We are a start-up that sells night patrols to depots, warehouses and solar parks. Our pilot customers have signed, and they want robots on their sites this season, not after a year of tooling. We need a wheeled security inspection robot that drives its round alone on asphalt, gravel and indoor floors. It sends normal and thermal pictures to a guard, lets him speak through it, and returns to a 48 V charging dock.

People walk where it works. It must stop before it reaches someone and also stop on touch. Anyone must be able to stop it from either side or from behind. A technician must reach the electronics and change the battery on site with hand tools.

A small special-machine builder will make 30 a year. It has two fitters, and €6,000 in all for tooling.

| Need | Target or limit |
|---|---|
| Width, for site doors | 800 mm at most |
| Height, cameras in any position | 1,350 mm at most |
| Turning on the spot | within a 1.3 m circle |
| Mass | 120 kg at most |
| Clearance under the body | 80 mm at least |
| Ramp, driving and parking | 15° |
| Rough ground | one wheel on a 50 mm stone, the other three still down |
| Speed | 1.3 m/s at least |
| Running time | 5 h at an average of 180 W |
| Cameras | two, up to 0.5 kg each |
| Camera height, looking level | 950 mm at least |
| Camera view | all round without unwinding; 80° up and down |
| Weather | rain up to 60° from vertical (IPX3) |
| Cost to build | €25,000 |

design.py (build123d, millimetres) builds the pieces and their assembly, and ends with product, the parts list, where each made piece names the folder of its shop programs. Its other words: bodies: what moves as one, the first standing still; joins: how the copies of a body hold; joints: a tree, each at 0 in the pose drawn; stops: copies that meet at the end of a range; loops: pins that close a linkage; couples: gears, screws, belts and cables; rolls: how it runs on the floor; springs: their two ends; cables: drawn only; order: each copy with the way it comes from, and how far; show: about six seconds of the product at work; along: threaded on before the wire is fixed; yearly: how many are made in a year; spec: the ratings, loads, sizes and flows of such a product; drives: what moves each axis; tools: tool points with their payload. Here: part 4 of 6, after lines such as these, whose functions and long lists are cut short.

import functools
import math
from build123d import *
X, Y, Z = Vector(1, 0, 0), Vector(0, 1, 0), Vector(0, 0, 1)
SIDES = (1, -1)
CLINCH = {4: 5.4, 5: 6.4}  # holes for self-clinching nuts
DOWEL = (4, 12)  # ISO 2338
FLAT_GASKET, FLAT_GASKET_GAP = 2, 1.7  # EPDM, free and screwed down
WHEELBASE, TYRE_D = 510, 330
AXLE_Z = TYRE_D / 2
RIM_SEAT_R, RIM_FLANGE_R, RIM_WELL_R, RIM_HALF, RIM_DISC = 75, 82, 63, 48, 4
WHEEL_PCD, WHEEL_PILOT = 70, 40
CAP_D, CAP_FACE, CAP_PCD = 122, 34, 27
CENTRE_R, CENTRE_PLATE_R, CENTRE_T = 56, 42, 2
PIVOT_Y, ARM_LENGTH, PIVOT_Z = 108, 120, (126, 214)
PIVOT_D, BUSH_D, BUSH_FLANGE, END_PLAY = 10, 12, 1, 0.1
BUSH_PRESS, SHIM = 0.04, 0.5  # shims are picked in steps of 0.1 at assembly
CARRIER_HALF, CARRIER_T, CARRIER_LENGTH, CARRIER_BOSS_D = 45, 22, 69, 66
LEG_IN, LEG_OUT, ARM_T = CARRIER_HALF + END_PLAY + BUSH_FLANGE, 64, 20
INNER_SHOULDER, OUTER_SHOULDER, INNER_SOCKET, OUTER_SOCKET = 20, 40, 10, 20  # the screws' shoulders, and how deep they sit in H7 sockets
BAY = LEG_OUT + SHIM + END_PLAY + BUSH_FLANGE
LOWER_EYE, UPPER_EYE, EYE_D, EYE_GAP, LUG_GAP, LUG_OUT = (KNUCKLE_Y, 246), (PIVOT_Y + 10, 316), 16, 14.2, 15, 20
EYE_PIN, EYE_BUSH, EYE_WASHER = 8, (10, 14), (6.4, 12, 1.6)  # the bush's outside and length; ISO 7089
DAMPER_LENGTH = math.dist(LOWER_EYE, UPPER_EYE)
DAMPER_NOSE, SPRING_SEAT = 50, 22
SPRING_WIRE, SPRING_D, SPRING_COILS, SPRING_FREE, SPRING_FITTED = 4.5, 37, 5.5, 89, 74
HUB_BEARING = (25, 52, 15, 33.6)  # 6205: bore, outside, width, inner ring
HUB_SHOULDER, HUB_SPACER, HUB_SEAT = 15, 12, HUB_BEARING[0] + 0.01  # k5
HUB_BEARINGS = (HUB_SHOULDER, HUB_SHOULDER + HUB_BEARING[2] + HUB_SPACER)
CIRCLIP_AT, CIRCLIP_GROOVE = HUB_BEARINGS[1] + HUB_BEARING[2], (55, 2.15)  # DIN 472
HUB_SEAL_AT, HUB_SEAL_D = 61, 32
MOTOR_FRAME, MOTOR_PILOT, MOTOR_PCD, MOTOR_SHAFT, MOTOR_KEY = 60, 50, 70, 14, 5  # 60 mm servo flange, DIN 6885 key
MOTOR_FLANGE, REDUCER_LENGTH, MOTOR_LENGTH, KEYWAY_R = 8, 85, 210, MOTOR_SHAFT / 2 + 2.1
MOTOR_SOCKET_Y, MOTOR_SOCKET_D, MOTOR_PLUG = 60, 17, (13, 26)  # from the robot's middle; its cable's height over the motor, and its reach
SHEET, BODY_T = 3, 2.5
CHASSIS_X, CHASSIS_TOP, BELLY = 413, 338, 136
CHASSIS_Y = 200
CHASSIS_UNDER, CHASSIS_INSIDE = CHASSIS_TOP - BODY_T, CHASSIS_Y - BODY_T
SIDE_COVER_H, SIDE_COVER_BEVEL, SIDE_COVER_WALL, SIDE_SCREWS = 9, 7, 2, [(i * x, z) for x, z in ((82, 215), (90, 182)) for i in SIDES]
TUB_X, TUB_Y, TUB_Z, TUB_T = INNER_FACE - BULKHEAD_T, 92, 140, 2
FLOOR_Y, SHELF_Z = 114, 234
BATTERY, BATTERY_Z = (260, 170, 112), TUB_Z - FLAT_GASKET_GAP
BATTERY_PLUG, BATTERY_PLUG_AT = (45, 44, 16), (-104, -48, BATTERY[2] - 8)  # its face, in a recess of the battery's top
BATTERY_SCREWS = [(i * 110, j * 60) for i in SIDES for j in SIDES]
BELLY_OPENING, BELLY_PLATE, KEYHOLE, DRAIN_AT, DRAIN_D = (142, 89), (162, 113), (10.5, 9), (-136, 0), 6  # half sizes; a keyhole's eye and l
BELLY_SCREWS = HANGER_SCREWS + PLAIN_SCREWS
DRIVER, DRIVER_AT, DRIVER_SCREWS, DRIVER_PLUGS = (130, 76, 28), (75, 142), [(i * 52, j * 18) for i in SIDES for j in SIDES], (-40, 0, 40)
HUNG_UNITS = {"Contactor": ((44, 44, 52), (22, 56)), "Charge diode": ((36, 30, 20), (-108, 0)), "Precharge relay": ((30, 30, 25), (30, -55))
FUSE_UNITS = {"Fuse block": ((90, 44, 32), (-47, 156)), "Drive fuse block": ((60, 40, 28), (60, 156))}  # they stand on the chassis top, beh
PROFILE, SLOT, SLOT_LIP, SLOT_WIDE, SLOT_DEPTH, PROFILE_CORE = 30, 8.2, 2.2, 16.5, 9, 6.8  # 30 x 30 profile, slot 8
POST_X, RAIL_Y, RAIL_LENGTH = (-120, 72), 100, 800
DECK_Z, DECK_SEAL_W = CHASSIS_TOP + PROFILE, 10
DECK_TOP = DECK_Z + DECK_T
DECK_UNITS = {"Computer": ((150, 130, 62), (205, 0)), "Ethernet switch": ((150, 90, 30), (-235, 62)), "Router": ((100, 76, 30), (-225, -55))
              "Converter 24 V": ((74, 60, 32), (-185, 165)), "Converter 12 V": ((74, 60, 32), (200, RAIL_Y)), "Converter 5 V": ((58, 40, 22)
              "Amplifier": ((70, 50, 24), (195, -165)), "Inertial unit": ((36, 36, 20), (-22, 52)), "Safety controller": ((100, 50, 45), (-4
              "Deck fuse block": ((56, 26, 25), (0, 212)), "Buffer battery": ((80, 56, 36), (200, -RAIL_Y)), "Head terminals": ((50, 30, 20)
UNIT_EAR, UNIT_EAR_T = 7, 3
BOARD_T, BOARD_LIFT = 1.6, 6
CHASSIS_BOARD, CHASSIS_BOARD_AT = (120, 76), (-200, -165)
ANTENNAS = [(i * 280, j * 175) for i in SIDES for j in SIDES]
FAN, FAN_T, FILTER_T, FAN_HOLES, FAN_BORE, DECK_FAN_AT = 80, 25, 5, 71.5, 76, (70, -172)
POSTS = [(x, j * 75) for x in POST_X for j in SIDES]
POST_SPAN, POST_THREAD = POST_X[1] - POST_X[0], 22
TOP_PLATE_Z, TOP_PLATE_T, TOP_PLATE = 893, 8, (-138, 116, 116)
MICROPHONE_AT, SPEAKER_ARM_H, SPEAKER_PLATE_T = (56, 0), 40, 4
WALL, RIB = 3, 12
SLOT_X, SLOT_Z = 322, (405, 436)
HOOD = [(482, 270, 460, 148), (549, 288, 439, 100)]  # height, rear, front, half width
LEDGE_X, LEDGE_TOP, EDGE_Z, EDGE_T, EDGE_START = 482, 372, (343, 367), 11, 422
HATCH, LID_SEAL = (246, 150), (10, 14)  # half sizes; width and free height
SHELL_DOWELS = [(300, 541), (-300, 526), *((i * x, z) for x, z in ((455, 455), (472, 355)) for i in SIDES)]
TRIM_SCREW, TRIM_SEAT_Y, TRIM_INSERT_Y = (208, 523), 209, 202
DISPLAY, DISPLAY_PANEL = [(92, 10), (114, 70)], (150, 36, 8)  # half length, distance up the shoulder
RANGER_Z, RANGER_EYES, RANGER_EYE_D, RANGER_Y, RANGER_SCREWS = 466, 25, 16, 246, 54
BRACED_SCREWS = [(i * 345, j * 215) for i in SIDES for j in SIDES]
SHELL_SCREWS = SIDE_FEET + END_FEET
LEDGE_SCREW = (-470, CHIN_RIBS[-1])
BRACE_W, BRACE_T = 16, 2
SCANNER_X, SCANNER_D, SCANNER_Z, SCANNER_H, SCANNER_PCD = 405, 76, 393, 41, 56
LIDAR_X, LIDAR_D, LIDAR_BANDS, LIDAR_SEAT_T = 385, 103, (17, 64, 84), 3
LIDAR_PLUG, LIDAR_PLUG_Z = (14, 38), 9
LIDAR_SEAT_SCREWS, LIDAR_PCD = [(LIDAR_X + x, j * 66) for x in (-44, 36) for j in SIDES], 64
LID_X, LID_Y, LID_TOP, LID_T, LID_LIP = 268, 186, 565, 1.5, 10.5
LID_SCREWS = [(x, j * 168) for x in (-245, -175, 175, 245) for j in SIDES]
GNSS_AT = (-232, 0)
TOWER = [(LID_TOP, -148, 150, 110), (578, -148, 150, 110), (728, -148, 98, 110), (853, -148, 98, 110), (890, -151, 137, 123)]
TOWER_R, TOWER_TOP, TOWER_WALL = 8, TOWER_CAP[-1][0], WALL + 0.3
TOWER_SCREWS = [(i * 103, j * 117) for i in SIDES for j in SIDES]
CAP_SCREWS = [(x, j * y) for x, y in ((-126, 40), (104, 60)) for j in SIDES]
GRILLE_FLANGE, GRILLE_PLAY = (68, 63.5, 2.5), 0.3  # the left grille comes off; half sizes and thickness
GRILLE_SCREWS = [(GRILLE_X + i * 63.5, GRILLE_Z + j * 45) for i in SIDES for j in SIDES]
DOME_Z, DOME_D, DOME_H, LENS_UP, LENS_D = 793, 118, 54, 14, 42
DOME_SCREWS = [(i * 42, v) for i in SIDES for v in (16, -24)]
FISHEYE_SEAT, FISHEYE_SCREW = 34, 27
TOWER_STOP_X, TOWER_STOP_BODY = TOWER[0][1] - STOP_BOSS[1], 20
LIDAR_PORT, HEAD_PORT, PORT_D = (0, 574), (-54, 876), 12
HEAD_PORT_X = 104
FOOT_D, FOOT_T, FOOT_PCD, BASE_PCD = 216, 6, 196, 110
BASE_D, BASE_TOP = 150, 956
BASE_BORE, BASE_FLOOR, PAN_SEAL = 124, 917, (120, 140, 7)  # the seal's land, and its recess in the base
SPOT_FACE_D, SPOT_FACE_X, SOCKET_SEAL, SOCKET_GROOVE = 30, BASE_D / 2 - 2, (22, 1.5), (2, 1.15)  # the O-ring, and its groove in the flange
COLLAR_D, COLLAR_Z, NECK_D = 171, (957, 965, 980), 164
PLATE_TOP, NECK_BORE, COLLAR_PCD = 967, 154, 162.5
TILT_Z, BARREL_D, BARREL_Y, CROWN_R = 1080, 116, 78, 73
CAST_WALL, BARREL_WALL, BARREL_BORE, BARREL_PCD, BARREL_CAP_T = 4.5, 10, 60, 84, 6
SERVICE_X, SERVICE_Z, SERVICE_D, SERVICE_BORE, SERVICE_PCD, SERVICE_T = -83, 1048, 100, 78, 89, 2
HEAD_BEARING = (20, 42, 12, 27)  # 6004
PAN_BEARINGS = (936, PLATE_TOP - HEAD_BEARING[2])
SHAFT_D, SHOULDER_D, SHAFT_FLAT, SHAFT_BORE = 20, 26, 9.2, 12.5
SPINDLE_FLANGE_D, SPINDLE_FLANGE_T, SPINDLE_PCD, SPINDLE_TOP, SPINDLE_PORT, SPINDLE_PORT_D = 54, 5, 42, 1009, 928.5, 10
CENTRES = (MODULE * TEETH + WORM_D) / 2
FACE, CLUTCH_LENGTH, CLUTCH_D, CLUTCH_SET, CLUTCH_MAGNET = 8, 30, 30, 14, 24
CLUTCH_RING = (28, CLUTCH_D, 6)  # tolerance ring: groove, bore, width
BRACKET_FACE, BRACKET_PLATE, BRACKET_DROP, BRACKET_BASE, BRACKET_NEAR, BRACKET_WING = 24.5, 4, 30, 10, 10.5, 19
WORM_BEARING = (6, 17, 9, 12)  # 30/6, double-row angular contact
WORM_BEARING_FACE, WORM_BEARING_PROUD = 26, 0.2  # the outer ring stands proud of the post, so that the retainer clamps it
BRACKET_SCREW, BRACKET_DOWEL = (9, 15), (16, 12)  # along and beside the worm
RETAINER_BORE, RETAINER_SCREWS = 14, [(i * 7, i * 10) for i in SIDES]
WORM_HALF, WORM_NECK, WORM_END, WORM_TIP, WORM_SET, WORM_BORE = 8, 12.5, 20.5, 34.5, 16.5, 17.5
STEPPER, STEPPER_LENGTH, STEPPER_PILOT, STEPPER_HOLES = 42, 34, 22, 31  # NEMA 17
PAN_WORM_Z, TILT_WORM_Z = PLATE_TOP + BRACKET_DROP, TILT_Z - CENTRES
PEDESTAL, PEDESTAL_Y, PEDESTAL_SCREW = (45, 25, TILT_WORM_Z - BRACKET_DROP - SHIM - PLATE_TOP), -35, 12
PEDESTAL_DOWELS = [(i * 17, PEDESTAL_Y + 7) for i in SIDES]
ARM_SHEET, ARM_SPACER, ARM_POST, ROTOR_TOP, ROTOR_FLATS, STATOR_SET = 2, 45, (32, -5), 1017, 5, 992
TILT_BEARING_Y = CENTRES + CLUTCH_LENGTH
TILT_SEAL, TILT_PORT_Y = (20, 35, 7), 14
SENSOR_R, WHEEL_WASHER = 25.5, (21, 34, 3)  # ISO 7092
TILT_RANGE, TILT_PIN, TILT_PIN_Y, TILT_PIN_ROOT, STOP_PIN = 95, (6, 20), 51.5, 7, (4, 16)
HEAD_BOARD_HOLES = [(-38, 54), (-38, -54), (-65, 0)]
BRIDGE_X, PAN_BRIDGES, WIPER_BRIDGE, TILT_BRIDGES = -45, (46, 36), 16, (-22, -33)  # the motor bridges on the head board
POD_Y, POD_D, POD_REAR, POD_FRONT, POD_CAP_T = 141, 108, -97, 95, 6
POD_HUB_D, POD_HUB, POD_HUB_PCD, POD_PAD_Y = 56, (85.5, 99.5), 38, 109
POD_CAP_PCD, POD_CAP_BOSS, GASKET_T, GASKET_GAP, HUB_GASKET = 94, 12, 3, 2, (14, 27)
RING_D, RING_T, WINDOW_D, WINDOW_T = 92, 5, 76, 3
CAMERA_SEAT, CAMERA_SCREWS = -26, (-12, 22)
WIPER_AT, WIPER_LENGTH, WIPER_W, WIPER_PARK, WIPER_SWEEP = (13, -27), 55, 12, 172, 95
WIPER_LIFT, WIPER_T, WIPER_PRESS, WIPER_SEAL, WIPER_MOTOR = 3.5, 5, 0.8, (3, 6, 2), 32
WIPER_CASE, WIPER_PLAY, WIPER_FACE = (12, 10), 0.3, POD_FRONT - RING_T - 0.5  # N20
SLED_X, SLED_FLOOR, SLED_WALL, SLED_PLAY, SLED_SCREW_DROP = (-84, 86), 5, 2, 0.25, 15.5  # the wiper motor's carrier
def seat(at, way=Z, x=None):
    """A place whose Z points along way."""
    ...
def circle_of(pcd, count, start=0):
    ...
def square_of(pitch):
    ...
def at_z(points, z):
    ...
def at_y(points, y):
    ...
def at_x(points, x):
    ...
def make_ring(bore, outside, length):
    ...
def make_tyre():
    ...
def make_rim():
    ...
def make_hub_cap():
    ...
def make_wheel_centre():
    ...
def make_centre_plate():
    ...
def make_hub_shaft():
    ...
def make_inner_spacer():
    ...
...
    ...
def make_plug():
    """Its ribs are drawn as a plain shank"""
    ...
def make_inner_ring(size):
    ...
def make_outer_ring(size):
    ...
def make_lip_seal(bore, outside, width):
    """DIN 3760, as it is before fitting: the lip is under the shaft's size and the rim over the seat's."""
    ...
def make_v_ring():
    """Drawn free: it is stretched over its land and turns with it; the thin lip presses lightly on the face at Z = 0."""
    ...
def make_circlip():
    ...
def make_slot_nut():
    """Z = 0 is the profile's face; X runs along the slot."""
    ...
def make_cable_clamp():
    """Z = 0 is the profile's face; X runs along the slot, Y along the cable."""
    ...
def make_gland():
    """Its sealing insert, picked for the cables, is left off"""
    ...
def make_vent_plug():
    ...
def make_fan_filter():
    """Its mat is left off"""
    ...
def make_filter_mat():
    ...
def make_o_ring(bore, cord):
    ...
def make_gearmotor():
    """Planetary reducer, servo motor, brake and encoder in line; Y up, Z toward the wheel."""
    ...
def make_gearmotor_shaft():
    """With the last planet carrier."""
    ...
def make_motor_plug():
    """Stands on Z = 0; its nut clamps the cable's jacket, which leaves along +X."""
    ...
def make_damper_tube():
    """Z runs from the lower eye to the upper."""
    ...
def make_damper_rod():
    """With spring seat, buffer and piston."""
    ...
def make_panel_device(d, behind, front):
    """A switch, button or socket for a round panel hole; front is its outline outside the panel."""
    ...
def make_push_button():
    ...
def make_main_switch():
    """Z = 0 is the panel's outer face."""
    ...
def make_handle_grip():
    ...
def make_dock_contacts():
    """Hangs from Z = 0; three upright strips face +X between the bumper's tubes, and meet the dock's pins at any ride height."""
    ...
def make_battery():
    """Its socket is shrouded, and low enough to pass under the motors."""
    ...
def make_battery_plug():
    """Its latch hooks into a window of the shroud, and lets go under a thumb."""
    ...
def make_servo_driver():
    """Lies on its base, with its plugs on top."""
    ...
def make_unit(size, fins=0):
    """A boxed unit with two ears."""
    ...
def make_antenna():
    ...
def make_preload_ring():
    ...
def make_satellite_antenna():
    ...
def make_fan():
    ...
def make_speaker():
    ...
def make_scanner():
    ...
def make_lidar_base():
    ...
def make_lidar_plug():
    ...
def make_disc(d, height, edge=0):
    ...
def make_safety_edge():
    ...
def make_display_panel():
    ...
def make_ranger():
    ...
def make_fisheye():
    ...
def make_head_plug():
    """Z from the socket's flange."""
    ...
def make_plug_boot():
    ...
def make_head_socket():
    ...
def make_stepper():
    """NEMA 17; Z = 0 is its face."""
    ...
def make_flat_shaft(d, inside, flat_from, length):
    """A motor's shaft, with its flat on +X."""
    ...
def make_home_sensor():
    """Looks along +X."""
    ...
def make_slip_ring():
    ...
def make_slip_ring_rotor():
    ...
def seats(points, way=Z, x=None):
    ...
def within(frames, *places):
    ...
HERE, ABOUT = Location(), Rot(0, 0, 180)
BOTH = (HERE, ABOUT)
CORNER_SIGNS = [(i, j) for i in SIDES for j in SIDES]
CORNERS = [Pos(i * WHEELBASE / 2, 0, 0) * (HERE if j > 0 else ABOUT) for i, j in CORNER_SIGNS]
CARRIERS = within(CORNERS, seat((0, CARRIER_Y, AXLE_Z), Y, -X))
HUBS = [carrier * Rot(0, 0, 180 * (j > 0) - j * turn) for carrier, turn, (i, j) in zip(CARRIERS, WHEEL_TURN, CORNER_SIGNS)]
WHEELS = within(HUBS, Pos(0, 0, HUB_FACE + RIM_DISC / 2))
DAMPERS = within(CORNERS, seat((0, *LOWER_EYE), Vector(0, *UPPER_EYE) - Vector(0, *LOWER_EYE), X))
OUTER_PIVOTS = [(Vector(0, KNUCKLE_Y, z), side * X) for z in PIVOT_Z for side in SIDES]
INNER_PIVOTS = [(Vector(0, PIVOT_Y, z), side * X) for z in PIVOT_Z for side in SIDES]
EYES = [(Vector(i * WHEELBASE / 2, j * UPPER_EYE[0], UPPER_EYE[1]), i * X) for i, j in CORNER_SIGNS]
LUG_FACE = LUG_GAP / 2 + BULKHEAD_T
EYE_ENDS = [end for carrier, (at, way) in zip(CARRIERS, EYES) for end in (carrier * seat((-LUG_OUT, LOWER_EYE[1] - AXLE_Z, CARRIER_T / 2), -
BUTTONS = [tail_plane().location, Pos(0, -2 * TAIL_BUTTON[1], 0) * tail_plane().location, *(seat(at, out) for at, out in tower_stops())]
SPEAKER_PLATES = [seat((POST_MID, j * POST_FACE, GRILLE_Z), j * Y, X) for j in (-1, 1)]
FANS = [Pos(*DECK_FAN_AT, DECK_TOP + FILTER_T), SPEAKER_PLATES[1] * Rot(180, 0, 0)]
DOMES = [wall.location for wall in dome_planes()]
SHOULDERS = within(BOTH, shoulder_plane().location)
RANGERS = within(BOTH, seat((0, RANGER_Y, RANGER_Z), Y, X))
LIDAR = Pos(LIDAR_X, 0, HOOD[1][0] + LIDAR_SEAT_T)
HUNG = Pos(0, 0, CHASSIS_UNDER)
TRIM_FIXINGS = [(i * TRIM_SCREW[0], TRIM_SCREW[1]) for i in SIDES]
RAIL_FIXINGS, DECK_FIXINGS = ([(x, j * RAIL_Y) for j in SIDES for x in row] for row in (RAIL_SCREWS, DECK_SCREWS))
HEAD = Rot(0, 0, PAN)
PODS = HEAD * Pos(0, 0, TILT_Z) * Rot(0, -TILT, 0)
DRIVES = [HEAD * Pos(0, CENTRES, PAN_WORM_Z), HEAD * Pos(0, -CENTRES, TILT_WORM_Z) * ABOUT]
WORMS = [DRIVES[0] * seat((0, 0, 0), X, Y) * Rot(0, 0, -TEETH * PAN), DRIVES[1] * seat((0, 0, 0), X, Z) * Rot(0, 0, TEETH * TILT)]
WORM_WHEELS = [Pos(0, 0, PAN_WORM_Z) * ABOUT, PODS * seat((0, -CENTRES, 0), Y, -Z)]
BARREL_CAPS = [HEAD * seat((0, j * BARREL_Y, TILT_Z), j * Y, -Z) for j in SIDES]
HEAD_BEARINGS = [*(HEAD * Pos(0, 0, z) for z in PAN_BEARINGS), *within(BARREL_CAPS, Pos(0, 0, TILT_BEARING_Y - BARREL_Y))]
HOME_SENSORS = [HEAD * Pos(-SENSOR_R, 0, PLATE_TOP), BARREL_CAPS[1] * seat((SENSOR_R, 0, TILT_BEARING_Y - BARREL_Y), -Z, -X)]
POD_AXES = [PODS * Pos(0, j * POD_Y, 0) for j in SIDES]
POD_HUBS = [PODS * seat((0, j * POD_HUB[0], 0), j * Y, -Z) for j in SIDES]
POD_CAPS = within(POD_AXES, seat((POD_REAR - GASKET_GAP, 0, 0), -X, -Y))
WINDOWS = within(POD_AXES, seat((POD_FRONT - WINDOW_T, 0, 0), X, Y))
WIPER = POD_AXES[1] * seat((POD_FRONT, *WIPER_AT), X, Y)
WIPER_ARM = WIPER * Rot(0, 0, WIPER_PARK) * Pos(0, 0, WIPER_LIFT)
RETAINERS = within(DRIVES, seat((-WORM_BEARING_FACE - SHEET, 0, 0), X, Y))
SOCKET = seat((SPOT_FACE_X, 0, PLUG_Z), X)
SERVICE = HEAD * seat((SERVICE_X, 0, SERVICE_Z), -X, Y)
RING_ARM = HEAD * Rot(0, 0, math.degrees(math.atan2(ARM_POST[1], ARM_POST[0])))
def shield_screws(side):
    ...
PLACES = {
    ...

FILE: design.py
    "Side screw": within(BOTH, *seats(at_y(SIDE_SCREWS, CHASSIS_Y + SIDE_COVER_H - 2), Y)),
    # Battery tub
    "Tub side": list(BOTH),
    "Tub floor": [Pos(0, 0, TUB_Z)],
    "Belly gasket": [Pos(0, 0, TUB_Z - FLAT_GASKET)],
    "Belly plate": [Pos(0, 0, BATTERY_Z - SHEET)],
    "Belly screw": seats(at_z(BELLY_SCREWS, BATTERY_Z - SHEET), -Z),
    "Drain valve": [seat((*DRAIN_AT, BATTERY_Z - SHEET), -Z)],
    "Battery": [Pos(0, 0, BATTERY_Z)],
    "Battery plug": [Pos(0, 0, BATTERY_Z) * Pos(*BATTERY_PLUG_AT)],
    "Battery screw": seats(at_z(BATTERY_SCREWS, BATTERY_Z - SHEET), -Z),
    "Servo driver": within(BOTH, *(Pos(i * DRIVER_AT[0], DRIVER_AT[1], SHELF_Z + TUB_T) for i in SIDES)),
    "Driver screw": within(BOTH, *seats(at_z(driver_screws(), SHELF_Z), -Z)),
    **{name: [HUNG * Pos(*at) * Rot(0, 180, 0)] for name, (_, at) in HUNG_UNITS.items()},
    "Hung unit screw": seats(at_z(ears_of(HUNG_UNITS), CHASSIS_UNDER - UNIT_EAR_T), -Z),
    **{name: [Pos(*at, CHASSIS_TOP)] for name, (_, at) in FUSE_UNITS.items()},
    "Fuse block screw": seats(at_z(ears_of(FUSE_UNITS), CHASSIS_TOP + UNIT_EAR_T)),
    "Fuse well": [Pos(0, 0, CHASSIS_TOP)],
    "Well gasket": [Pos(0, 0, DECK_Z - GASKET_GAP)],
    # Suspension
    "Wishbone": within(CORNERS, Pos(0, PIVOT_Y, PIVOT_Z[0]), Pos(0, PIVOT_Y, PIVOT_Z[1]) * Rot(0, 180, 0)),
    "Inner bush": within(CORNERS, *(seat(at + way * BAY, -way) for at, way in INNER_PIVOTS)),
    "Pivot shim": within(CORNERS, *(seat(at + way * LEG_OUT, way) for at, way in INNER_PIVOTS)),
    "Inner pivot screw": within(CORNERS, *(seat(at + way * (LEG_OUT - INNER_SOCKET + INNER_SHOULDER), way) for at, way in INNER_PIVOTS)),
    "Outer bush": within(CORNERS, *(seat(at + way * LEG_IN, -way) for at, way in OUTER_PIVOTS)),
    "Outer pivot screw": within(CORNERS, *(seat(at + way * (CARRIER_HALF - OUTER_SOCKET + OUTER_SHOULDER), way) for at, way in OUTER_PIVOTS)),
    "Damper tube": DAMPERS,
    "Damper rod": DAMPERS,
    "Coil spring": within(DAMPERS, Pos(0, 0, SPRING_SEAT)),
    "Preload ring": within(DAMPERS, Pos(0, 0, SPRING_SEAT + SPRING_FITTED)),
    "Lock ring": within(DAMPERS, Pos(0, 0, SPRING_SEAT + SPRING_FITTED + 7)),
    "Upper eye bolt": [seat(at + way * LUG_FACE, way) for at, way in EYES],
    "Lower eye bolt": within(CARRIERS, seat((LUG_OUT, LOWER_EYE[1] - AXLE_Z, CARRIER_T / 2), X)),
    "Eye bush": within(DAMPERS, *seats([(-EYE_BUSH[1] / 2, 0, z) for z in (0, DAMPER_LENGTH)], X)),
    "Eye washer": EYE_ENDS,
    "Eye nut": within(EYE_ENDS, Pos(0, 0, EYE_WASHER[2])),
    # Hubs and wheels
    "Wheel carrier": CARRIERS,
    "Hub bearing outer": within(CARRIERS, *(Pos(0, 0, w) for w in HUB_BEARINGS)),
    "Hub bearing inner": within(CARRIERS, *(Pos(0, 0, w) for w in HUB_BEARINGS)),
    "Outer spacer": within(CARRIERS, Pos(0, 0, HUB_BEARINGS[1] - HUB_SPACER)),
    "Inner spacer": within(CARRIERS, Pos(0, 0, HUB_BEARINGS[1] - HUB_SPACER)),
    "Circlip": within(CARRIERS, Pos(0, 0, CIRCLIP_AT)),
    "Hub seal": within(CARRIERS, Pos(0, 0, HUB_SEAL_AT)),
    "Hub shaft": HUBS,
    "Hub locknut": within(HUBS, seat((0, 0, HUB_SHOULDER), -Z)),
    "Gearmotor": CARRIERS,
    "Gearmotor shaft": HUBS,
    "Motor plug": [seat((i * WHEELBASE / 2, j * MOTOR_SOCKET_Y, AXLE_Z + MOTOR_FRAME / 2), Z, i * X) for i, j in CORNER_SIGNS],
    "Gearmotor screw": within(CARRIERS, *seats(at_z(circle_of(MOTOR_PCD, 4, 45), -MOTOR_FLANGE), -Z)),
    "Rim": WHEELS,
    "Tyre": [wheel * (Rot(180, 0, 0) if i * j > 0 else HERE) for wheel, (i, j) in zip(WHEELS, CORNER_SIGNS)],
    "Wheel bolt": within(WHEELS, *seats(at_z(circle_of(WHEEL_PCD, 4, 45), RIM_DISC / 2))),
    "Hub cap": WHEELS,
    "Wheel centre": within(WHEELS, Pos(0, 0, CAP_FACE)),
    "Centre plate": within(WHEELS, Pos(0, 0, CAP_FACE + CENTRE_T)),

    "Centre screw": within(WHEELS, *seats(at_z(circle_of(CAP_PCD, 3, 60), CAP_FACE + 2 * CENTRE_T))),
    # Deck
    "Rail": seats([(-RAIL_LENGTH / 2, j * RAIL_Y, CHASSIS_TOP + PROFILE / 2) for j in SIDES], X, Y),
    "Rail nut": seats(at_z(RAIL_FIXINGS, CHASSIS_TOP), -Z, X) + seats(at_z(DECK_FIXINGS, DECK_Z), Z, X),
    "Rail screw": seats(at_z(RAIL_FIXINGS, CHASSIS_UNDER), -Z),
    "Deck plate": [Pos(0, 0, DECK_Z)],
    "Deck screw": seats(at_z(DECK_FIXINGS, DECK_TOP)),
    **{name: [Pos(*at, DECK_TOP)] for name, (_, at) in DECK_UNITS.items()},
    "Deck unit screw": seats(at_z(ears_of(DECK_UNITS), DECK_TOP + UNIT_EAR_T)),
    "Chassis board": [Pos(*CHASSIS_BOARD_AT, DECK_TOP + BOARD_LIFT)],
    "Board spacer": seats(at_z(chassis_board_screws(), DECK_TOP)) + within([HEAD], *seats(at_z(HEAD_BOARD_HOLES, PLATE_TOP))),
    "Board screw": seats(at_z(chassis_board_screws(), DECK_TOP + BOARD_LIFT + BOARD_T)) + within([HEAD], *seats(at_z(HEAD_BOARD_HOLES, PLATE_TOP + BOARD_LIFT + BOARD_T))),
    "Antenna": seats(at_z(ANTENNAS, DECK_TOP)),
    "Fan filter": [Pos(*DECK_FAN_AT, DECK_TOP)],
    "Fan": FANS,
    "Fan screw": within(FANS[:1], *seats(at_z(square_of(FAN_HOLES), FAN_T))),
    "Tower fan screw": within(FANS[1:], *seats(at_z(square_of(FAN_HOLES), FAN_T))),
    "Scanner stand": within(BOTH, Pos(SCANNER_X, 0, DECK_TOP)),
    "Scanner": within(BOTH, Pos(SCANNER_X, 0, SCANNER_Z)),
    "Scanner screw": seats(at_z(scanner_screws(), DECK_Z), -Z),
    "Scanner seal": within(BOTH, Pos(SCANNER_X, 0, SLOT_Z[0])),
    "Tower post": [Pos(*p, DECK_TOP) for p in POSTS],
    "Post foot screw": seats(at_z(POSTS, DECK_Z), -Z),
    "Speaker plate": SPEAKER_PLATES,
    "Post nut": within(SPEAKER_PLATES, *seats([(i * POST_SPAN / 2, 0, 0) for i in SIDES], Z, Y)),
    "Speaker plate screw": within(SPEAKER_PLATES, *(Pos(i * POST_SPAN / 2, 0, SPEAKER_PLATE_T) for i in SIDES)),
    "Speaker": [SPEAKER_PLATES[0] * Pos(0, 0, SPEAKER_PLATE_T)],
    "Speaker screw": within(SPEAKER_PLATES[:1], *seats(at_z(square_of(FAN_HOLES), SPEAKER_PLATE_T + 3))),
    "Microphone": [SPEAKER_PLATES[0] * Pos(*MICROPHONE_AT, SPEAKER_PLATE_T)],
    "Grille gasket": within(SPEAKER_PLATES, Pos(0, 0, SPEAKER_PLATE_T)),
    "Filter mat": [SPEAKER_PLATES[1] * Pos(0, 0, SPEAKER_PLATE_T)],
    # Shell
    **{name: [HERE] for name in ("Left nose", "Right nose", "Left tail", "Right tail", "Lid", "Upstand", "Tower cover", "Tower cap", "Filter grille")},
    **{name: list(BOTH) for name in ("Flank", "Left trim", "Right trim", "Left door seal", "Right door seal", "Safety edge")},
    **{name: within(BOTH, Pos(0, 0, DECK_TOP + GASKET_GAP - GASKET_T)) for name in ("Deck seal", "Sill seal")},
    "Shell dowel": seats(at_y(SHELL_DOWELS, -6), Y),
    "Trim insert": within(BOTH, *seats(at_y(TRIM_FIXINGS, TRIM_INSERT_Y), Y)),
    "Trim screw": within(BOTH, *seats(at_y(TRIM_FIXINGS, TRIM_SEAT_Y), Y)),
    "Display window": SHOULDERS,
    "Display panel": within(SHOULDERS, Pos(0, (DISPLAY[0][1] + DISPLAY[1][1]) / 2, -WALL)),
    "Ranger": RANGERS,
    "Ranger screw": within(RANGERS, *seats([(i * RANGER_SCREWS / 2, 0, -2) for i in SIDES], -Z)),
    "Tail plate": [wing_plane().location, ABOUT * wing_plane().location * Pos(0, 0, 1) * Rot(0, 180, 0)],
    "Ledge screw": seats([(LEDGE_SCREW[0], j * LEDGE_SCREW[1], LEDGE_TOP) for j in SIDES]),
    "Power button": BUTTONS[:1],
    "Reset button": BUTTONS[1:2],
    "Tower stop": BUTTONS[2:],
    "Button nut": within(BUTTONS, seat((0, 0, -WALL), -Z)),
    "Shell insert": seats(at_z(SHELL_SCREWS, DECK_TOP), -Z),
    "Shell screw": [seat((*p, DECK_Z - BRACE_T * (p in BRACED_SCREWS)), -Z) for p in SHELL_SCREWS],
    "Shell brace": [Pos(x, y, DECK_Z) * (HERE if y > 0 else ABOUT) for x, y in BRACED_SCREWS],
    "Lid seal": [Pos(0, 0, LID_TOP - LID_T - LID_SEAL[1])],
    "Top insert": seats(at_z(LID_SCREWS, LID_TOP - LID_T) + at_z(LIDAR_SEAT_SCREWS, HOOD[1][0])),
    "Lid screw": seats(at_z(LID_SCREWS, LID_TOP)),
    "Satellite antenna": [Pos(*GNSS_AT, LID_TOP)],
    "Antenna nut": [seat((*GNSS_AT, LID_TOP - LID_T), -Z)],
    "Lidar seat": [LIDAR * Pos(0, 0, -LIDAR_SEAT_T)],
    "Lidar seat screw": seats(at_z(LIDAR_SEAT_SCREWS, HOOD[1][0] + LIDAR_SEAT_T)),
    "Lidar base": [LIDAR],
    "Lidar window": [LIDAR * Pos(0, 0, LIDAR_BANDS[0])],
    "Lidar top": [LIDAR * Pos(0, 0, LIDAR_BANDS[1])],
    "Lidar plug": [LIDAR * seat((-LIDAR_D / 2 - 1, 0, LIDAR_PLUG_Z), -X)],
    "Lidar screw": within([LIDAR], *seats(at_z(circle_of(LIDAR_PCD, 3), -LIDAR_SEAT_T), -Z)),
    # Tower
    "Tower screw": seats(at_z(TOWER_SCREWS, LID_TOP + WALL)),
    "Grille insert": seats(at_y(GRILLE_SCREWS, TOWER[0][3] - GRILLE_FLANGE[2]), Y),
    "Grille screw": seats(at_y(GRILLE_SCREWS, TOWER[0][3]), Y),
    "Lead grommet": [seat((TOWER[0][2], *LIDAR_PORT), X), seat((HEAD_PORT_X, *HEAD_PORT), -X)],
    "Cable clamp": [seat((POSTS[3][0], POSTS[3][1] + PROFILE / 2, HEAD_PORT[1]), Y, Z)],
    "Camera bezel": DOMES,
    "Bezel screw": within(DOMES, *seats(at_z(DOME_SCREWS, 5))),
    "Fisheye camera": within(DOMES, Pos(0, LENS_UP, FISHEYE_SEAT)),
    "Fisheye screw": within(DOMES, *seats([(i * FISHEYE_SCREW, LENS_UP, FISHEYE_SEAT - 2) for i in SIDES], -Z)),
    "Top plate": [Pos(0, 0, TOP_PLATE_Z)],
    "Post top screw": seats(at_z(POSTS, TOP_PLATE_Z + TOP_PLATE_T)),
    "Cap gasket": [Pos(0, 0, TOP_PLATE_Z + TOP_PLATE_T)],
    "Cap screw": seats(at_z(CAP_SCREWS, TOWER_TOP)),
    # Pan
    "Head foot": [Pos(0, 0, TOWER_TOP - FOOT_T)],
    "Foot screw": seats(at_z(circle_of(FOOT_PCD, 4), TOWER_TOP)),
    "Base screw": seats(at_z(circle_of(BASE_PCD, 4, 45), TOWER_TOP - FOOT_T), -Z),
    "Pan base": [Pos(0, 0, TOWER_TOP)],
    "Head socket": [SOCKET],
    "Socket seal": [SOCKET * Pos(0, 0, SOCKET_GROOVE[1] / 2)],
    "Head plug": [SOCKET * Pos(0, 0, 3)],
    "Plug boot": [SOCKET * Pos(0, 0, 49)],
    "Pan seal": [HEAD * Pos(0, 0, BASE_TOP - PAN_SEAL[2])],
    "Pan spindle": [Pos(0, 0, BASE_FLOOR)],
    "Spindle screw": seats(at_z(circle_of(SPINDLE_PCD, 4, 45), BASE_FLOOR + SPINDLE_FLANGE_T)),
    "Spindle grommet": [seat((SHOULDER_D / 2, 0, SPINDLE_PORT), X)],
    "Pan spacer": [Pos(0, 0, PAN_BEARINGS[0] + HEAD_BEARING[2])],
    "Spindle locknut": [Pos(0, 0, PAN_WORM_Z + FACE / 2)],
    "Slip ring": [Pos(0, 0, SPINDLE_TOP)],
    "Slip ring screw": [seat((6.2 + 3, 0, STATOR_SET), X)],
    "Slip ring rotor": [RING_ARM * Pos(0, 0, SPINDLE_TOP - 12)],
    "Slip ring arm": [RING_ARM * Pos(0, 0, PLATE_TOP + ARM_SPACER)],
    "Arm spacer": [HEAD * Pos(*ARM_POST, PLATE_TOP)],
    "Arm screw": [HEAD * Pos(*ARM_POST, PLATE_TOP + ARM_SPACER + ARM_SHEET)],
    "Pan plate": [HEAD * Pos(0, 0, PLATE_TOP)],
    "Head bearing outer": HEAD_BEARINGS,
    "Head bearing inner": HEAD_BEARINGS,
    "Head board": [HEAD * Pos(0, 0, PLATE_TOP + BOARD_LIFT)],
    "Thermal pad": [HEAD * Pos(BRIDGE_X, sum(pair) / 2, PLATE_TOP + BOARD_LIFT) for pair in (PAN_BRIDGES, TILT_BRIDGES)],
    "Head housing": [HEAD],
    "Collar screw": within([HEAD], *seats(at_z(circle_of(COLLAR_PCD, 6), COLLAR_Z[0]), -Z)),
    "Service gasket": [SERVICE],
    "Service cover": [SERVICE * Pos(0, 0, FLAT_GASKET_GAP)],
    "Service screw": within([SERVICE], *seats(at_z(circle_of(SERVICE_PCD, 4, 45), FLAT_GASKET_GAP + SERVICE_T))),
    # Worm drives
    "Worm bracket": DRIVES,
    "Bracket screw": within(DRIVES, *(Pos(i * BRACKET_SCREW[0], BRACKET_SCREW[1], BRACKET_BASE - BRACKET_DROP) for i in SIDES)),
    "Tilt pedestal": [HEAD * Pos(0, PEDESTAL_Y, PLATE_TOP)],
    "Pedestal screw": within([HEAD], *seats(at_z(pedestal_screws(), PAN_BEARINGS[0] + HEAD_BEARING[2]), -Z)),
    "Drive dowel": within([HEAD], *seats(at_z([bracket_dowel(1), *PEDESTAL_DOWELS], PLATE_TOP - DOWEL[1] / 2) + at_z([bracket_dowel(-1)], PLATE_TOP + PEDESTAL[2] - DOWEL[1] / 2))),
    "Mesh shim": [HEAD * Pos(0, PEDESTAL_Y, PLATE_TOP + PEDESTAL[2])],
    "Stepper": within(DRIVES, seat((BRACKET_FACE, 0, 0), -X, Y)),
    "Stepper shaft": within(WORMS, seat((0, 0, BRACKET_FACE), -Z, X)),
    "Stepper screw": within(DRIVES, *seats(at_x(square_of(STEPPER_HOLES), BRACKET_FACE - BRACKET_PLATE), -X)),
    "Worm": WORMS,
    "Worm set screw": within(WORMS, seat((7, 0, WORM_SET), X)),
    "Worm bearing outer": within(WORMS, Pos(0, 0, -WORM_BEARING_FACE)),
    "Worm bearing inner": within(WORMS, Pos(0, 0, -WORM_BEARING_FACE)),
    "Worm nut": within(WORMS, seat((0, 0, -WORM_BEARING_FACE), -Z)),
    "Bearing retainer": RETAINERS,
    "Retainer screw": within(RETAINERS, *seats(at_z(RETAINER_SCREWS, 0), -Z)),
    "Worm wheel": WORM_WHEELS,
    "Clutch hub": WORM_WHEELS,
    "Tolerance ring": within(WORM_WHEELS, Pos(0, 0, FACE / 2 - CLUTCH_RING[2])),
    "Clutch set screw": within(WORM_WHEELS, seat((SHAFT_FLAT + 6, 0, -CLUTCH_SET), X)),
    "Home magnet": within(WORM_WHEELS, seat((CLUTCH_D / 2 - 2.2, 0, -CLUTCH_MAGNET), X)),
    "Home sensor": HOME_SENSORS,
    "Sensor screw": within(HOME_SENSORS, Pos(0, 0, 9)),
    # Tilt and pods
    "Tilt shaft": [PODS * seat((0, 0, 0), Y, -Z)],
    "Shaft grommet": [PODS * seat((0, TILT_PORT_Y, -SHOULDER_D / 2), -Z)],
    "Wheel washer": [PODS * seat((0, FACE / 2 - CENTRES, 0), Y)],
    "Tilt shim": [PODS * seat((0, FACE / 2 - CENTRES + WHEEL_WASHER[2], 0), Y)],
    "Tilt pin": [PODS * seat((0, TILT_PIN_Y, -TILT_PIN_ROOT), -Z)],
    "Stop pin": within(BARREL_CAPS[:1], *seats(at_z(stop_pins(), TILT_BEARING_Y - BARREL_Y + STOP_PIN[1] / 2), -Z)),
    "Bearing cap": BARREL_CAPS,
    "Tilt seal": within(BARREL_CAPS, Pos(0, 0, BARREL_CAP_T - TILT_SEAL[2])),
    "Bearing cap screw": within(BARREL_CAPS, *seats(at_z(circle_of(BARREL_PCD, 4, 45), BARREL_CAP_T))),
    "Pod hub": POD_HUBS,
    "Hub gasket": within(POD_HUBS, Pos(0, 0, POD_HUB[1] - POD_HUB[0] + GASKET_GAP - GASKET_T)),
    "Hub set screw": within(POD_HUBS, seat((SHAFT_FLAT + 16, 0, (POD_HUB[1] - POD_HUB[0]) / 2), X)),
    "Pod hub screw": within(POD_HUBS, *seats(at_z(circle_of(POD_HUB_PCD, 3, 60), 4.5), -Z)),
    "Pod insert": within(POD_HUBS, *seats(at_z(circle_of(POD_HUB_PCD, 3, 60), POD_HUB[1] - POD_HUB[0]), -Z)),
    **{name: [PODS] for name in ("Left pod", "Right pod", "Left shield", "Right shield")},
    "Shield screw": shield_screws(1) + shield_screws(-1),
    "Thermal camera": POD_AXES[:1],
    "Zoom camera": POD_AXES[1:],
    "Sealing washer": within(POD_AXES, *seats([(x, 0, CAMERA_SEAT - 6) for x in CAMERA_SCREWS], -Z)),
    "Camera screw": within(POD_AXES, *seats([(x, 0, CAMERA_SEAT - 6.5) for x in CAMERA_SCREWS], -Z)),
    "Window ring": within(WINDOWS, Pos(0, 0, WINDOW_T - RING_T)),
    "Thermal window": WINDOWS[:1],
    "Zoom window": WINDOWS[1:],
    "Pod gasket": within(POD_CAPS, Pos(0, 0, -GASKET_GAP)),
    "Pod cap": POD_CAPS,
    "Pod cap screw": within(POD_CAPS, *seats(at_z(circle_of(POD_CAP_PCD, 3, 90), 3))),
    "Wiper motor": [WIPER * Pos(0, 0, WIPER_FACE - POD_FRONT)],
    "Wiper shaft": [WIPER * Pos(0, 0, WIPER_FACE - POD_FRONT) * Rot(0, 0, WIPER_PARK + 90)],
    "Wiper carrier": POD_AXES[1:],
    "Carrier screw": [POD_AXES[1] * seat((SLED_X[0], WIPER_AT[0], WIPER_AT[1] - SLED_SCREW_DROP), -X)],
    "Wiper plug": [POD_AXES[1] * Pos(SLED_X[0] + 24, WIPER_AT[0], WIPER_AT[1] - WIPER_CASE[1] / 2)],
    "Wiper seal": [WIPER * Pos(0, 0, -(WINDOW_T + WIPER_SEAL[2]) / 2)],
    "Wiper arm": [WIPER_ARM],
    "Wiper set screw": [WIPER_ARM * seat((0, 5, WIPER_T / 2), Y)],
    "Wiper blade": [WIPER_ARM],
}

SCREWS = {
    "Panel screw": "ISO7380 M5x8", "Dock screw": "ISO7380 M5x10", "Bumper screw": "ISO4762 M5x10", "Handle screw": "ISO7380 M5x12", "Skirt screw": "ISO7380 M3x6",
    "Side screw": "ISO7380 M3x10", "Belly screw": "ISO7380 M5x12", "Battery screw": "ISO7380 M6x12", "Driver screw": "ISO7380 M4x8", "Board screw": "ISO4762 M3x12",
    "Hung unit screw": "ISO4762 M4x10", "Fuse block screw": "ISO4762 M4x10", "Gearmotor screw": "ISO4762 M5x16", "Wheel bolt": "ISO4762 M8x16",
    "Centre screw": "ISO7380 M4x40", "Rail screw": "ISO7380 M6x10", "Deck screw": "ISO7380 M6x12", "Deck unit screw": "ISO4762 M4x8", "Fan screw": "ISO4762 M4x35",
    "Scanner screw": "ISO4762 M3x30", "Post foot screw": "ISO4762 M8x20", "Speaker plate screw": "ISO7380 M6x12", "Speaker screw": "ISO7380 M4x8", "Trim screw": "ISO4762 M3x12",
    "Ranger screw": "TAPPING 2.9x9.5", "Shell screw": "ISO4762 M5x12", "Lid screw": "ISO7380 M4x8", "Lidar seat screw": "ISO7380 M4x8", "Lidar screw": "ISO10642 M4x8",
    "Tower screw": "ISO7380 M4x8", "Bezel screw": "TAPPING 2.9x13", "Fisheye screw": "TAPPING 2.9x9.5", "Post top screw": "ISO10642 M8x25", "Cap screw": "ISO7380 M4x12",
    "Foot screw": "ISO7380 M6x16", "Base screw": "ISO4762 M6x16", "Spindle screw": "ISO4762 M4x12", "Arm screw": "ISO4762 M4x55", "Collar screw": "ISO7380 M4x16",
    "Bracket screw": "ISO4762 M5x20", "Pedestal screw": "ISO4762 M5x30", "Stepper screw": "ISO7380 M3x8", "Retainer screw": "ISO7380 M3x8", "Worm set screw": "ISO4026 M3x5",
    "Clutch set screw": "ISO4026 M5x6", "Sensor screw": "ISO4762 M3x14", "Bearing cap screw": "ISO10642 M4x16", "Hub set screw": "ISO4026 M5x16", "Pod hub screw": "ISO4762 M4x16",
    "Shield screw": "TAPPING 2.9x13", "Camera screw": "ISO4762 M3x12", "Pod cap screw": "TAPPING 2.9x13", "Wiper set screw": "ISO4026 M3x4",
    "Service screw": "ISO7380 M3x10", "Slip ring screw": "ISO4026 M3x3", "Tower fan screw": "ISO4762 M4x30", "Grille screw": "ISO7380 M3x6", "Carrier screw": "TAPPING 2.9x13",
    "Ledge screw": "TAPPING 2.9x9.5",
}


def copies(name, piece=None):
    """The piece at each of its places; a screw is found by its name."""
    piece = piece or make_screw(SCREWS[name])
    return [place * piece for place in PLACES[name]]


if __name__ == "__main__":
    assembly = Compound(children=[
        *copies("Chassis body", make_chassis_body()),  # Chassis body
        *copies("Inner bulkhead", make_inner_bulkhead()),  # Inner bulkhead
        *copies("Outer bulkhead", make_outer_bulkhead()),  # Outer bulkhead
        *copies("Bay web", make_bay_web()),  # Bay web
        *copies("Damper lug", make_damper_lug()),  # Damper lug
        *copies("Cable gland", make_gland()),  # Cable gland
        *copies("Vent plug", make_vent_plug()),  # Vent plug
        *copies("Riser sleeve", make_riser_sleeve()),  # Riser sleeve
        *copies("Front panel", make_front_panel()),  # Front panel
        *copies("Rear panel", make_rear_panel()),  # Rear panel
        *copies("Clinch nut M5", make_flanged(5, CLINCH[5], 0.9, 8.7, 2)),  # Clinch nut M5
        *copies("Clinch nut M4", make_flanged(4, CLINCH[4], 0.9, 7.9, 2)),  # Clinch nut M4
        *copies("Panel screw"),  # Panel screw
        *copies("Dock contacts", make_dock_contacts()),  # Dock contacts
        *copies("Dock screw"),  # Dock screw
        *copies("Main switch", make_main_switch()),  # Main switch
        *copies("Charge socket", make_panel_device(22, 30, [(15, 0), (15, 3), (13, 3), (13, 14, 3)])),  # Charge socket
        *copies("Release switch", make_panel_device(22, 30, [(14.5, 0), (14.5, 6), (11, 7), (11, 12, 1)])),  # Release switch
        *copies("Panel nut", make_nut(22, 26, 5)),  # Panel nut
        *copies("Bumper foot", make_bumper_foot()),  # Bumper foot
        *copies("Front cheek", make_front_cheek()),  # Front cheek
        *copies("Rear cheek", make_rear_cheek()),  # Rear cheek
        *copies("Bumper tube", make_bumper_tube()),  # Bumper tube
        *copies("Tube plug", make_plug()),  # Tube plug
        *copies("Bumper screw"),  # Bumper screw
        *copies("Handle bar", make_handle_bar()),  # Handle bar
        *copies("Handle grip", make_handle_grip()),  # Handle grip
        *copies("Handle screw"),  # Handle screw
        *copies("Skirt", make_skirt()),  # Skirt
        *copies("Skirt window", make_skirt_window()),  # Skirt window
        *copies("Skirt screw"),  # Skirt screw
        *copies("Side cover", make_side_cover()),  # Side cover
        *copies("Side screw"),  # Side screw
        *copies("Tub side", make_tub_side()),  # Tub side
        *copies("Tub floor", make_tub_floor()),  # Tub floor
        *copies("Belly gasket", make_belly_gasket()),  # Belly gasket
        *copies("Belly plate", make_belly_plate()),  # Belly plate
        *copies("Belly screw"),  # Belly screw
        *copies("Drain valve", make_grommet(2, DRAIN_D, SHEET, 10, 2)),  # Drain valve
        *copies("Battery", make_battery()),  # Battery
        *copies("Battery plug", make_battery_plug()),  # Battery plug
        *copies("Battery screw"),  # Battery screw
        *copies("Servo driver", make_servo_driver()),  # Servo driver
        *copies("Driver screw"),  # Driver screw
        *copies("Chassis board", make_chassis_board()),  # Chassis board
        *copies("Board spacer", make_ring(3.2, 6, BOARD_LIFT)),  # Board spacer
        *copies("Board screw"),  # Board screw
        *copies("Contactor", make_unit(HUNG_UNITS["Contactor"][0])),  # Contactor
        *copies("Fuse block", make_unit(FUSE_UNITS["Fuse block"][0])),  # Fuse block
        *copies("Charge diode", make_unit(HUNG_UNITS["Charge diode"][0])),  # Charge diode
        *copies("Drive fuse block", make_unit(FUSE_UNITS["Drive fuse block"][0])),  # Drive fuse block
        *copies("Precharge relay", make_unit(HUNG_UNITS["Precharge relay"][0])),  # Precharge relay
        *copies("Brake chopper", make_unit(HUNG_UNITS["Brake chopper"][0])),  # Brake chopper
        *copies("Hung unit screw"),  # Hung unit screw
        *copies("Fuse block screw"),  # Fuse block screw
        *copies("Fuse well", make_fuse_well()),  # Fuse well
        *copies("Well gasket", make_well_gasket()),  # Well gasket
        *copies("Wishbone", make_wishbone()),  # Wishbone
        *copies("Inner bush", make_bush(6)),  # Inner bush
        *copies("Pivot shim", make_ring(PIVOT_D + 0.1, 16, SHIM)),  # Pivot shim
        *copies("Inner pivot screw", make_shoulder_screw(PIVOT_D, INNER_SHOULDER)),  # Inner pivot screw
        *copies("Outer bush", make_bush(18)),  # Outer bush
        *copies("Outer pivot screw", make_shoulder_screw(PIVOT_D, OUTER_SHOULDER)),  # Outer pivot screw
        *copies("Damper tube", make_damper_tube()),  # Damper tube
        *copies("Damper rod", make_damper_rod()),  # Damper rod
        *copies("Coil spring", make_coil_spring()),  # Coil spring
        *copies("Preload ring", make_preload_ring()),  # Preload ring
        *copies("Lock ring", make_locknut(24, 34, 30, 5)),  # Lock ring
        *copies("Eye bush", make_ring(EYE_PIN + 0.05, EYE_BUSH[0] + BUSH_PRESS, EYE_BUSH[1])),  # Eye bush
        *copies("Upper eye bolt", make_shoulder_screw(EYE_PIN, 2 * LUG_FACE)),  # Upper eye bolt
        *copies("Lower eye bolt", make_shoulder_screw(EYE_PIN, 2 * LUG_OUT)),  # Lower eye bolt
        *copies("Eye washer", make_ring(*EYE_WASHER)),  # Eye washer
        *copies("Eye nut", make_nut(6, 10, 7)),  # Eye nut
        *copies("Wheel carrier", make_wheel_carrier()),  # Wheel carrier
        *copies("Hub bearing outer", make_outer_ring(HUB_BEARING)),  # Hub bearing outer
        *copies("Hub bearing inner", make_inner_ring(HUB_BEARING)),  # Hub bearing inner
        *copies("Outer spacer", make_outer_spacer()),  # Outer spacer
        *copies("Inner spacer", make_inner_spacer()),  # Inner spacer
        *copies("Circlip", make_circlip()),  # Circlip
        *copies("Hub seal", make_lip_seal(HUB_SEAL_D, HUB_BEARING[1], 7)),  # Hub seal
        *copies("Hub shaft", make_hub_shaft()),  # Hub shaft
        *copies("Hub locknut", make_locknut(25, 38, 32, 7)),  # Hub locknut
        *copies("Gearmotor", make_gearmotor()),  # Gearmotor
        *copies("Gearmotor shaft", make_gearmotor_shaft()),  # Gearmotor shaft
        *copies("Gearmotor screw"),  # Gearmotor screw
        *copies("Motor plug", make_motor_plug()),  # Motor plug
        *copies("Rim", make_rim()),  # Rim
        *copies("Tyre", make_tyre()),  # Tyre
        *copies("Wheel bolt"),  # Wheel bolt
        *copies("Hub cap", make_hub_cap()),  # Hub cap
        *copies("Wheel centre", make_wheel_centre()),  # Wheel centre
        *copies("Centre plate", make_centre_plate()),  # Centre plate
        *copies("Centre screw"),  # Centre screw
        *copies("Rail", make_rail()),  # Rail
        *copies("Rail nut", make_slot_nut()),  # Rail nut
        *copies("Rail screw"),  # Rail screw
        *copies("Deck plate", make_deck_plate()),  # Deck plate
        *copies("Deck screw"),  # Deck screw
        *copies("Computer", make_unit(DECK_UNITS["Computer"][0], fins=12)),  # Computer
        *copies("Ethernet switch", make_unit(DECK_UNITS["Ethernet switch"][0])),  # Ethernet switch
        *copies("Router", make_unit(DECK_UNITS["Router"][0])),  # Router
        *copies("Converter 24 V", make_unit(DECK_UNITS["Converter 24 V"][0])),  # Converter 24 V
        *copies("Converter 12 V", make_unit(DECK_UNITS["Converter 12 V"][0])),  # Converter 12 V
        *copies("Converter 5 V", make_unit(DECK_UNITS["Converter 5 V"][0])),  # Converter 5 V
        *copies("Amplifier", make_unit(DECK_UNITS["Amplifier"][0])),  # Amplifier
        *copies("Inertial unit", make_unit(DECK_UNITS["Inertial unit"][0])),  # Inertial unit
        *copies("Safety controller", make_unit(DECK_UNITS["Safety controller"][0])),  # Safety controller
        *copies("Deck fuse block", make_unit(DECK_UNITS["Deck fuse block"][0])),  # Deck fuse block
        *copies("Buffer battery", make_unit(DECK_UNITS["Buffer battery"][0])),  # Buffer battery
        *copies("Head terminals", make_unit(DECK_UNITS["Head terminals"][0])),  # Head terminals
        *copies("Deck unit screw"),  # Deck unit screw
        *copies("Antenna", make_antenna()),  # Antenna
        *copies("Fan filter", make_fan_filter()),  # Fan filter
        *copies("Fan", make_fan()),  # Fan
        *copies("Fan screw"),  # Fan screw
        *copies("Tower fan screw"),  # Tower fan screw
        *copies("Scanner stand", make_scanner_stand()),  # Scanner stand
        *copies("Scanner", make_scanner()),  # Scanner
        *copies("Scanner screw"),  # Scanner screw

        *copies("Scanner seal", make_grommet(SCANNER_D - 0.6, SCANNER_D + 4, WALL, SCANNER_D + 10, 1.5)),  # Scanner seal
        *copies("Tower post", make_tower_post()),  # Tower post
        *copies("Post foot screw"),  # Post foot screw
        *copies("Speaker plate", make_speaker_plate()),  # Speaker plate
        *copies("Post nut", make_slot_nut()),  # Post nut
        *copies("Speaker plate screw"),  # Speaker plate screw
        *copies("Speaker", make_speaker()),  # Speaker
        *copies("Speaker screw"),  # Speaker screw
        *copies("Microphone", make_flanged(3, 10, 14, 13, 1.5)),  # Microphone
        *copies("Grille gasket", make_grille_gasket()),  # Grille gasket
        *copies("Filter mat", make_filter_mat()),  # Filter mat
        *copies("Left nose", make_left_nose()),  # Left nose
        *copies("Right nose", make_right_nose()),  # Right nose
        *copies("Left tail", make_left_tail()),  # Left tail
        *copies("Right tail", make_right_tail()),  # Right tail
        *copies("Lid", make_lid()),  # Lid
        *copies("Lid seal", make_lid_seal()),  # Lid seal
        *copies("Upstand", make_upstand()),  # Upstand
        *copies("Tower cover", make_tower_cover()),  # Tower cover
        *copies("Tower cap", make_tower_cap()),  # Tower cap
        *copies("Flank", make_flank()),  # Flank
        *copies("Left trim", make_left_trim()),  # Left trim
        *copies("Right trim", make_right_trim()),  # Right trim
        *copies("Left door seal", make_left_door_seal()),  # Left door seal
        *copies("Right door seal", make_right_door_seal()),  # Right door seal
        *copies("Deck seal", make_deck_seal()),  # Deck seal
        *copies("Sill seal", make_sill_seal()),  # Sill seal
        *copies("Shell dowel", make_dowel(3, 12)),  # Shell dowel
        *copies("Safety edge", make_safety_edge()),  # Safety edge
        *copies("Trim insert", make_flanged(3, 4, 6, 4, 0)),  # Trim insert
        *copies("Trim screw"),  # Trim screw
        *copies("Display window", make_display_window()),  # Display window
        *copies("Display panel", make_display_panel()),  # Display panel
        *copies("Ranger", make_ranger()),  # Ranger
        *copies("Ranger screw"),  # Ranger screw
        *copies("Tail plate", make_tail_plate()),  # Tail plate
        *copies("Ledge screw"),  # Ledge screw
        *copies("Power button", make_push_button()),  # Power button
        *copies("Reset button", make_push_button()),  # Reset button
        *copies("Tower stop", make_panel_device(16, TOWER_STOP_BODY, [(10, 0), (10, 4), (6, 4), (6, 8), (12, 8), (12, 13), (7, 16)])),  # Tower stop
        *copies("Button nut", make_nut(16, 19, 3)),  # Button nut
        *copies("Shell insert", make_flanged(5, 6, 8, 6, 0)),  # Shell insert
        *copies("Shell screw"),  # Shell screw
        *copies("Shell brace", make_shell_brace()),  # Shell brace
        *copies("Top insert", make_flanged(4, 5, 6, 5, 0)),  # Top insert
        *copies("Lid screw"),  # Lid screw
        *copies("Satellite antenna", make_satellite_antenna()),  # Satellite antenna
        *copies("Antenna nut", make_nut(12, 15, 3)),  # Antenna nut
        *copies("Lidar seat", make_lidar_seat()),  # Lidar seat
        *copies("Lidar seat screw"),  # Lidar seat screw
        *copies("Lidar base", make_lidar_base()),  # Lidar base
        *copies("Lidar window", make_disc(LIDAR_D - 1, LIDAR_BANDS[1] - LIDAR_BANDS[0])),  # Lidar window
        *copies("Lidar top", make_disc(LIDAR_D, LIDAR_BANDS[2] - LIDAR_BANDS[1], 4)),  # Lidar top
        *copies("Lidar plug", make_lidar_plug()),  # Lidar plug
        *copies("Lidar screw"),  # Lidar screw
        *copies("Tower screw"),  # Tower screw
        *copies("Filter grille", make_filter_grille()),  # Filter grille
        *copies("Grille insert", make_flanged(3, 4, 4, 4, 0)),  # Grille insert
        *copies("Grille screw"),  # Grille screw
        *copies("Lead grommet", make_grommet(8, PORT_D, 5, 15, 1.5)),  # Lead grommet
        *copies("Cable clamp", make_cable_clamp()),  # Cable clamp
        *copies("Camera bezel", make_camera_bezel()),  # Camera bezel
        *copies("Bezel screw"),  # Bezel screw
        *copies("Fisheye camera", make_fisheye()),  # Fisheye camera
        *copies("Fisheye screw"),  # Fisheye screw
        *copies("Top plate", make_top_plate()),  # Top plate
        *copies("Post top screw"),  # Post top screw
        *copies("Cap gasket", make_cap_gasket()),  # Cap gasket
        *copies("Cap screw"),  # Cap screw
        *copies("Head foot", make_head_foot()),  # Head foot
        *copies("Foot screw"),  # Foot screw
        *copies("Base screw"),  # Base screw
        *copies("Pan base", make_pan_base()),  # Pan base
        *copies("Head socket", make_head_socket()),  # Head socket
        *copies("Socket seal", make_o_ring(*SOCKET_SEAL)),  # Socket seal
        *copies("Head plug", make_head_plug()),  # Head plug
        *copies("Plug boot", make_plug_boot()),  # Plug boot
        *copies("Pan seal", make_v_ring()),  # Pan seal
        *copies("Pan spindle", make_pan_spindle()),  # Pan spindle
        *copies("Spindle screw"),  # Spindle screw
        *copies("Spindle grommet", make_grommet(8, SPINDLE_PORT_D, 6.5, 12, 1)),  # Spindle grommet
        *copies("Pan spacer", make_pan_spacer()),  # Pan spacer
        *copies("Spindle locknut", make_locknut(20, 32, 26, 6)),  # Spindle locknut
        *copies("Slip ring", make_slip_ring()),  # Slip ring
        *copies("Slip ring screw"),  # Slip ring screw
        *copies("Slip ring rotor", make_slip_ring_rotor()),  # Slip ring rotor
        *copies("Slip ring arm", make_slip_ring_arm()),  # Slip ring arm
        *copies("Arm spacer", make_ring(4.3, 8, ARM_SPACER)),  # Arm spacer
        *copies("Arm screw"),  # Arm screw
        *copies("Pan plate", make_pan_plate()),  # Pan plate
        *copies("Head bearing outer", make_outer_ring(HEAD_BEARING)),  # Head bearing outer
        *copies("Head bearing inner", make_inner_ring(HEAD_BEARING)),  # Head bearing inner
        *copies("Head board", make_head_board()),  # Head board
        *copies("Thermal pad", make_thermal_pad()),  # Thermal pad
        *copies("Head housing", make_head_housing()),  # Head housing
        *copies("Collar screw"),  # Collar screw
        *copies("Service gasket", make_service_gasket()),  # Service gasket
        *copies("Service cover", make_service_cover()),  # Service cover
        *copies("Service screw"),  # Service screw
        *copies("Worm bracket", make_worm_bracket()),  # Worm bracket
        *copies("Bracket screw"),  # Bracket screw
        *copies("Tilt pedestal", make_tilt_pedestal()),  # Tilt pedestal
        *copies("Pedestal screw"),  # Pedestal screw
        *copies("Drive dowel", make_dowel(*DOWEL)),  # Drive dowel
        *copies("Mesh shim", make_mesh_shim()),  # Mesh shim
        *copies("Stepper", make_stepper()),  # Stepper
        *copies("Stepper shaft", make_flat_shaft(4.98, 19.5, 4, 20)),  # Stepper shaft
        *copies("Stepper screw"),  # Stepper screw
        *copies("Worm", make_worm()),  # Worm
        *copies("Worm set screw"),  # Worm set screw
        *copies("Worm bearing outer", make_outer_ring(WORM_BEARING)),  # Worm bearing outer
        *copies("Worm bearing inner", make_inner_ring(WORM_BEARING)),  # Worm bearing inner
        *copies("Worm nut", make_nut(6, 10, 7)),  # Worm nut
        *copies("Bearing retainer", make_bearing_retainer()),  # Bearing retainer
        *copies("Retainer screw"),  # Retainer screw
        *copies("Worm wheel", make_worm_wheel()),  # Worm wheel
        *copies("Clutch hub", make_clutch_hub()),  # Clutch hub
        *copies("Tolerance ring", make_ring(CLUTCH_RING[0] - 0.04, CLUTCH_RING[1] + 0.04, CLUTCH_RING[2])),  # Tolerance ring
        *copies("Clutch set screw"),  # Clutch set screw
        *copies("Home magnet", make_disc(4, 2)),  # Home magnet
        *copies("Home sensor", make_home_sensor()),  # Home sensor
        *copies("Sensor screw"),  # Sensor screw
        *copies("Tilt shaft", make_tilt_shaft()),  # Tilt shaft
        *copies("Shaft grommet", make_grommet(10, PORT_D, 6.5, 14, 1)),  # Shaft grommet
        *copies("Tilt shim", make_ring(SHAFT_D + 0.1, SHOULDER_D, SHIM)),  # Tilt shim
        *copies("Wheel washer", make_ring(*WHEEL_WASHER)),  # Wheel washer
        *copies("Tilt pin", make_dowel(*TILT_PIN)),  # Tilt pin
        *copies("Stop pin", make_dowel(*STOP_PIN)),  # Stop pin
        *copies("Bearing cap", make_bearing_cap()),  # Bearing cap
        *copies("Tilt seal", make_lip_seal(*TILT_SEAL)),  # Tilt seal
        *copies("Bearing cap screw"),  # Bearing cap screw
        *copies("Pod hub", make_pod_hub()),  # Pod hub
        *copies("Hub gasket", make_hub_gasket()),  # Hub gasket
        *copies("Hub set screw"),  # Hub set screw
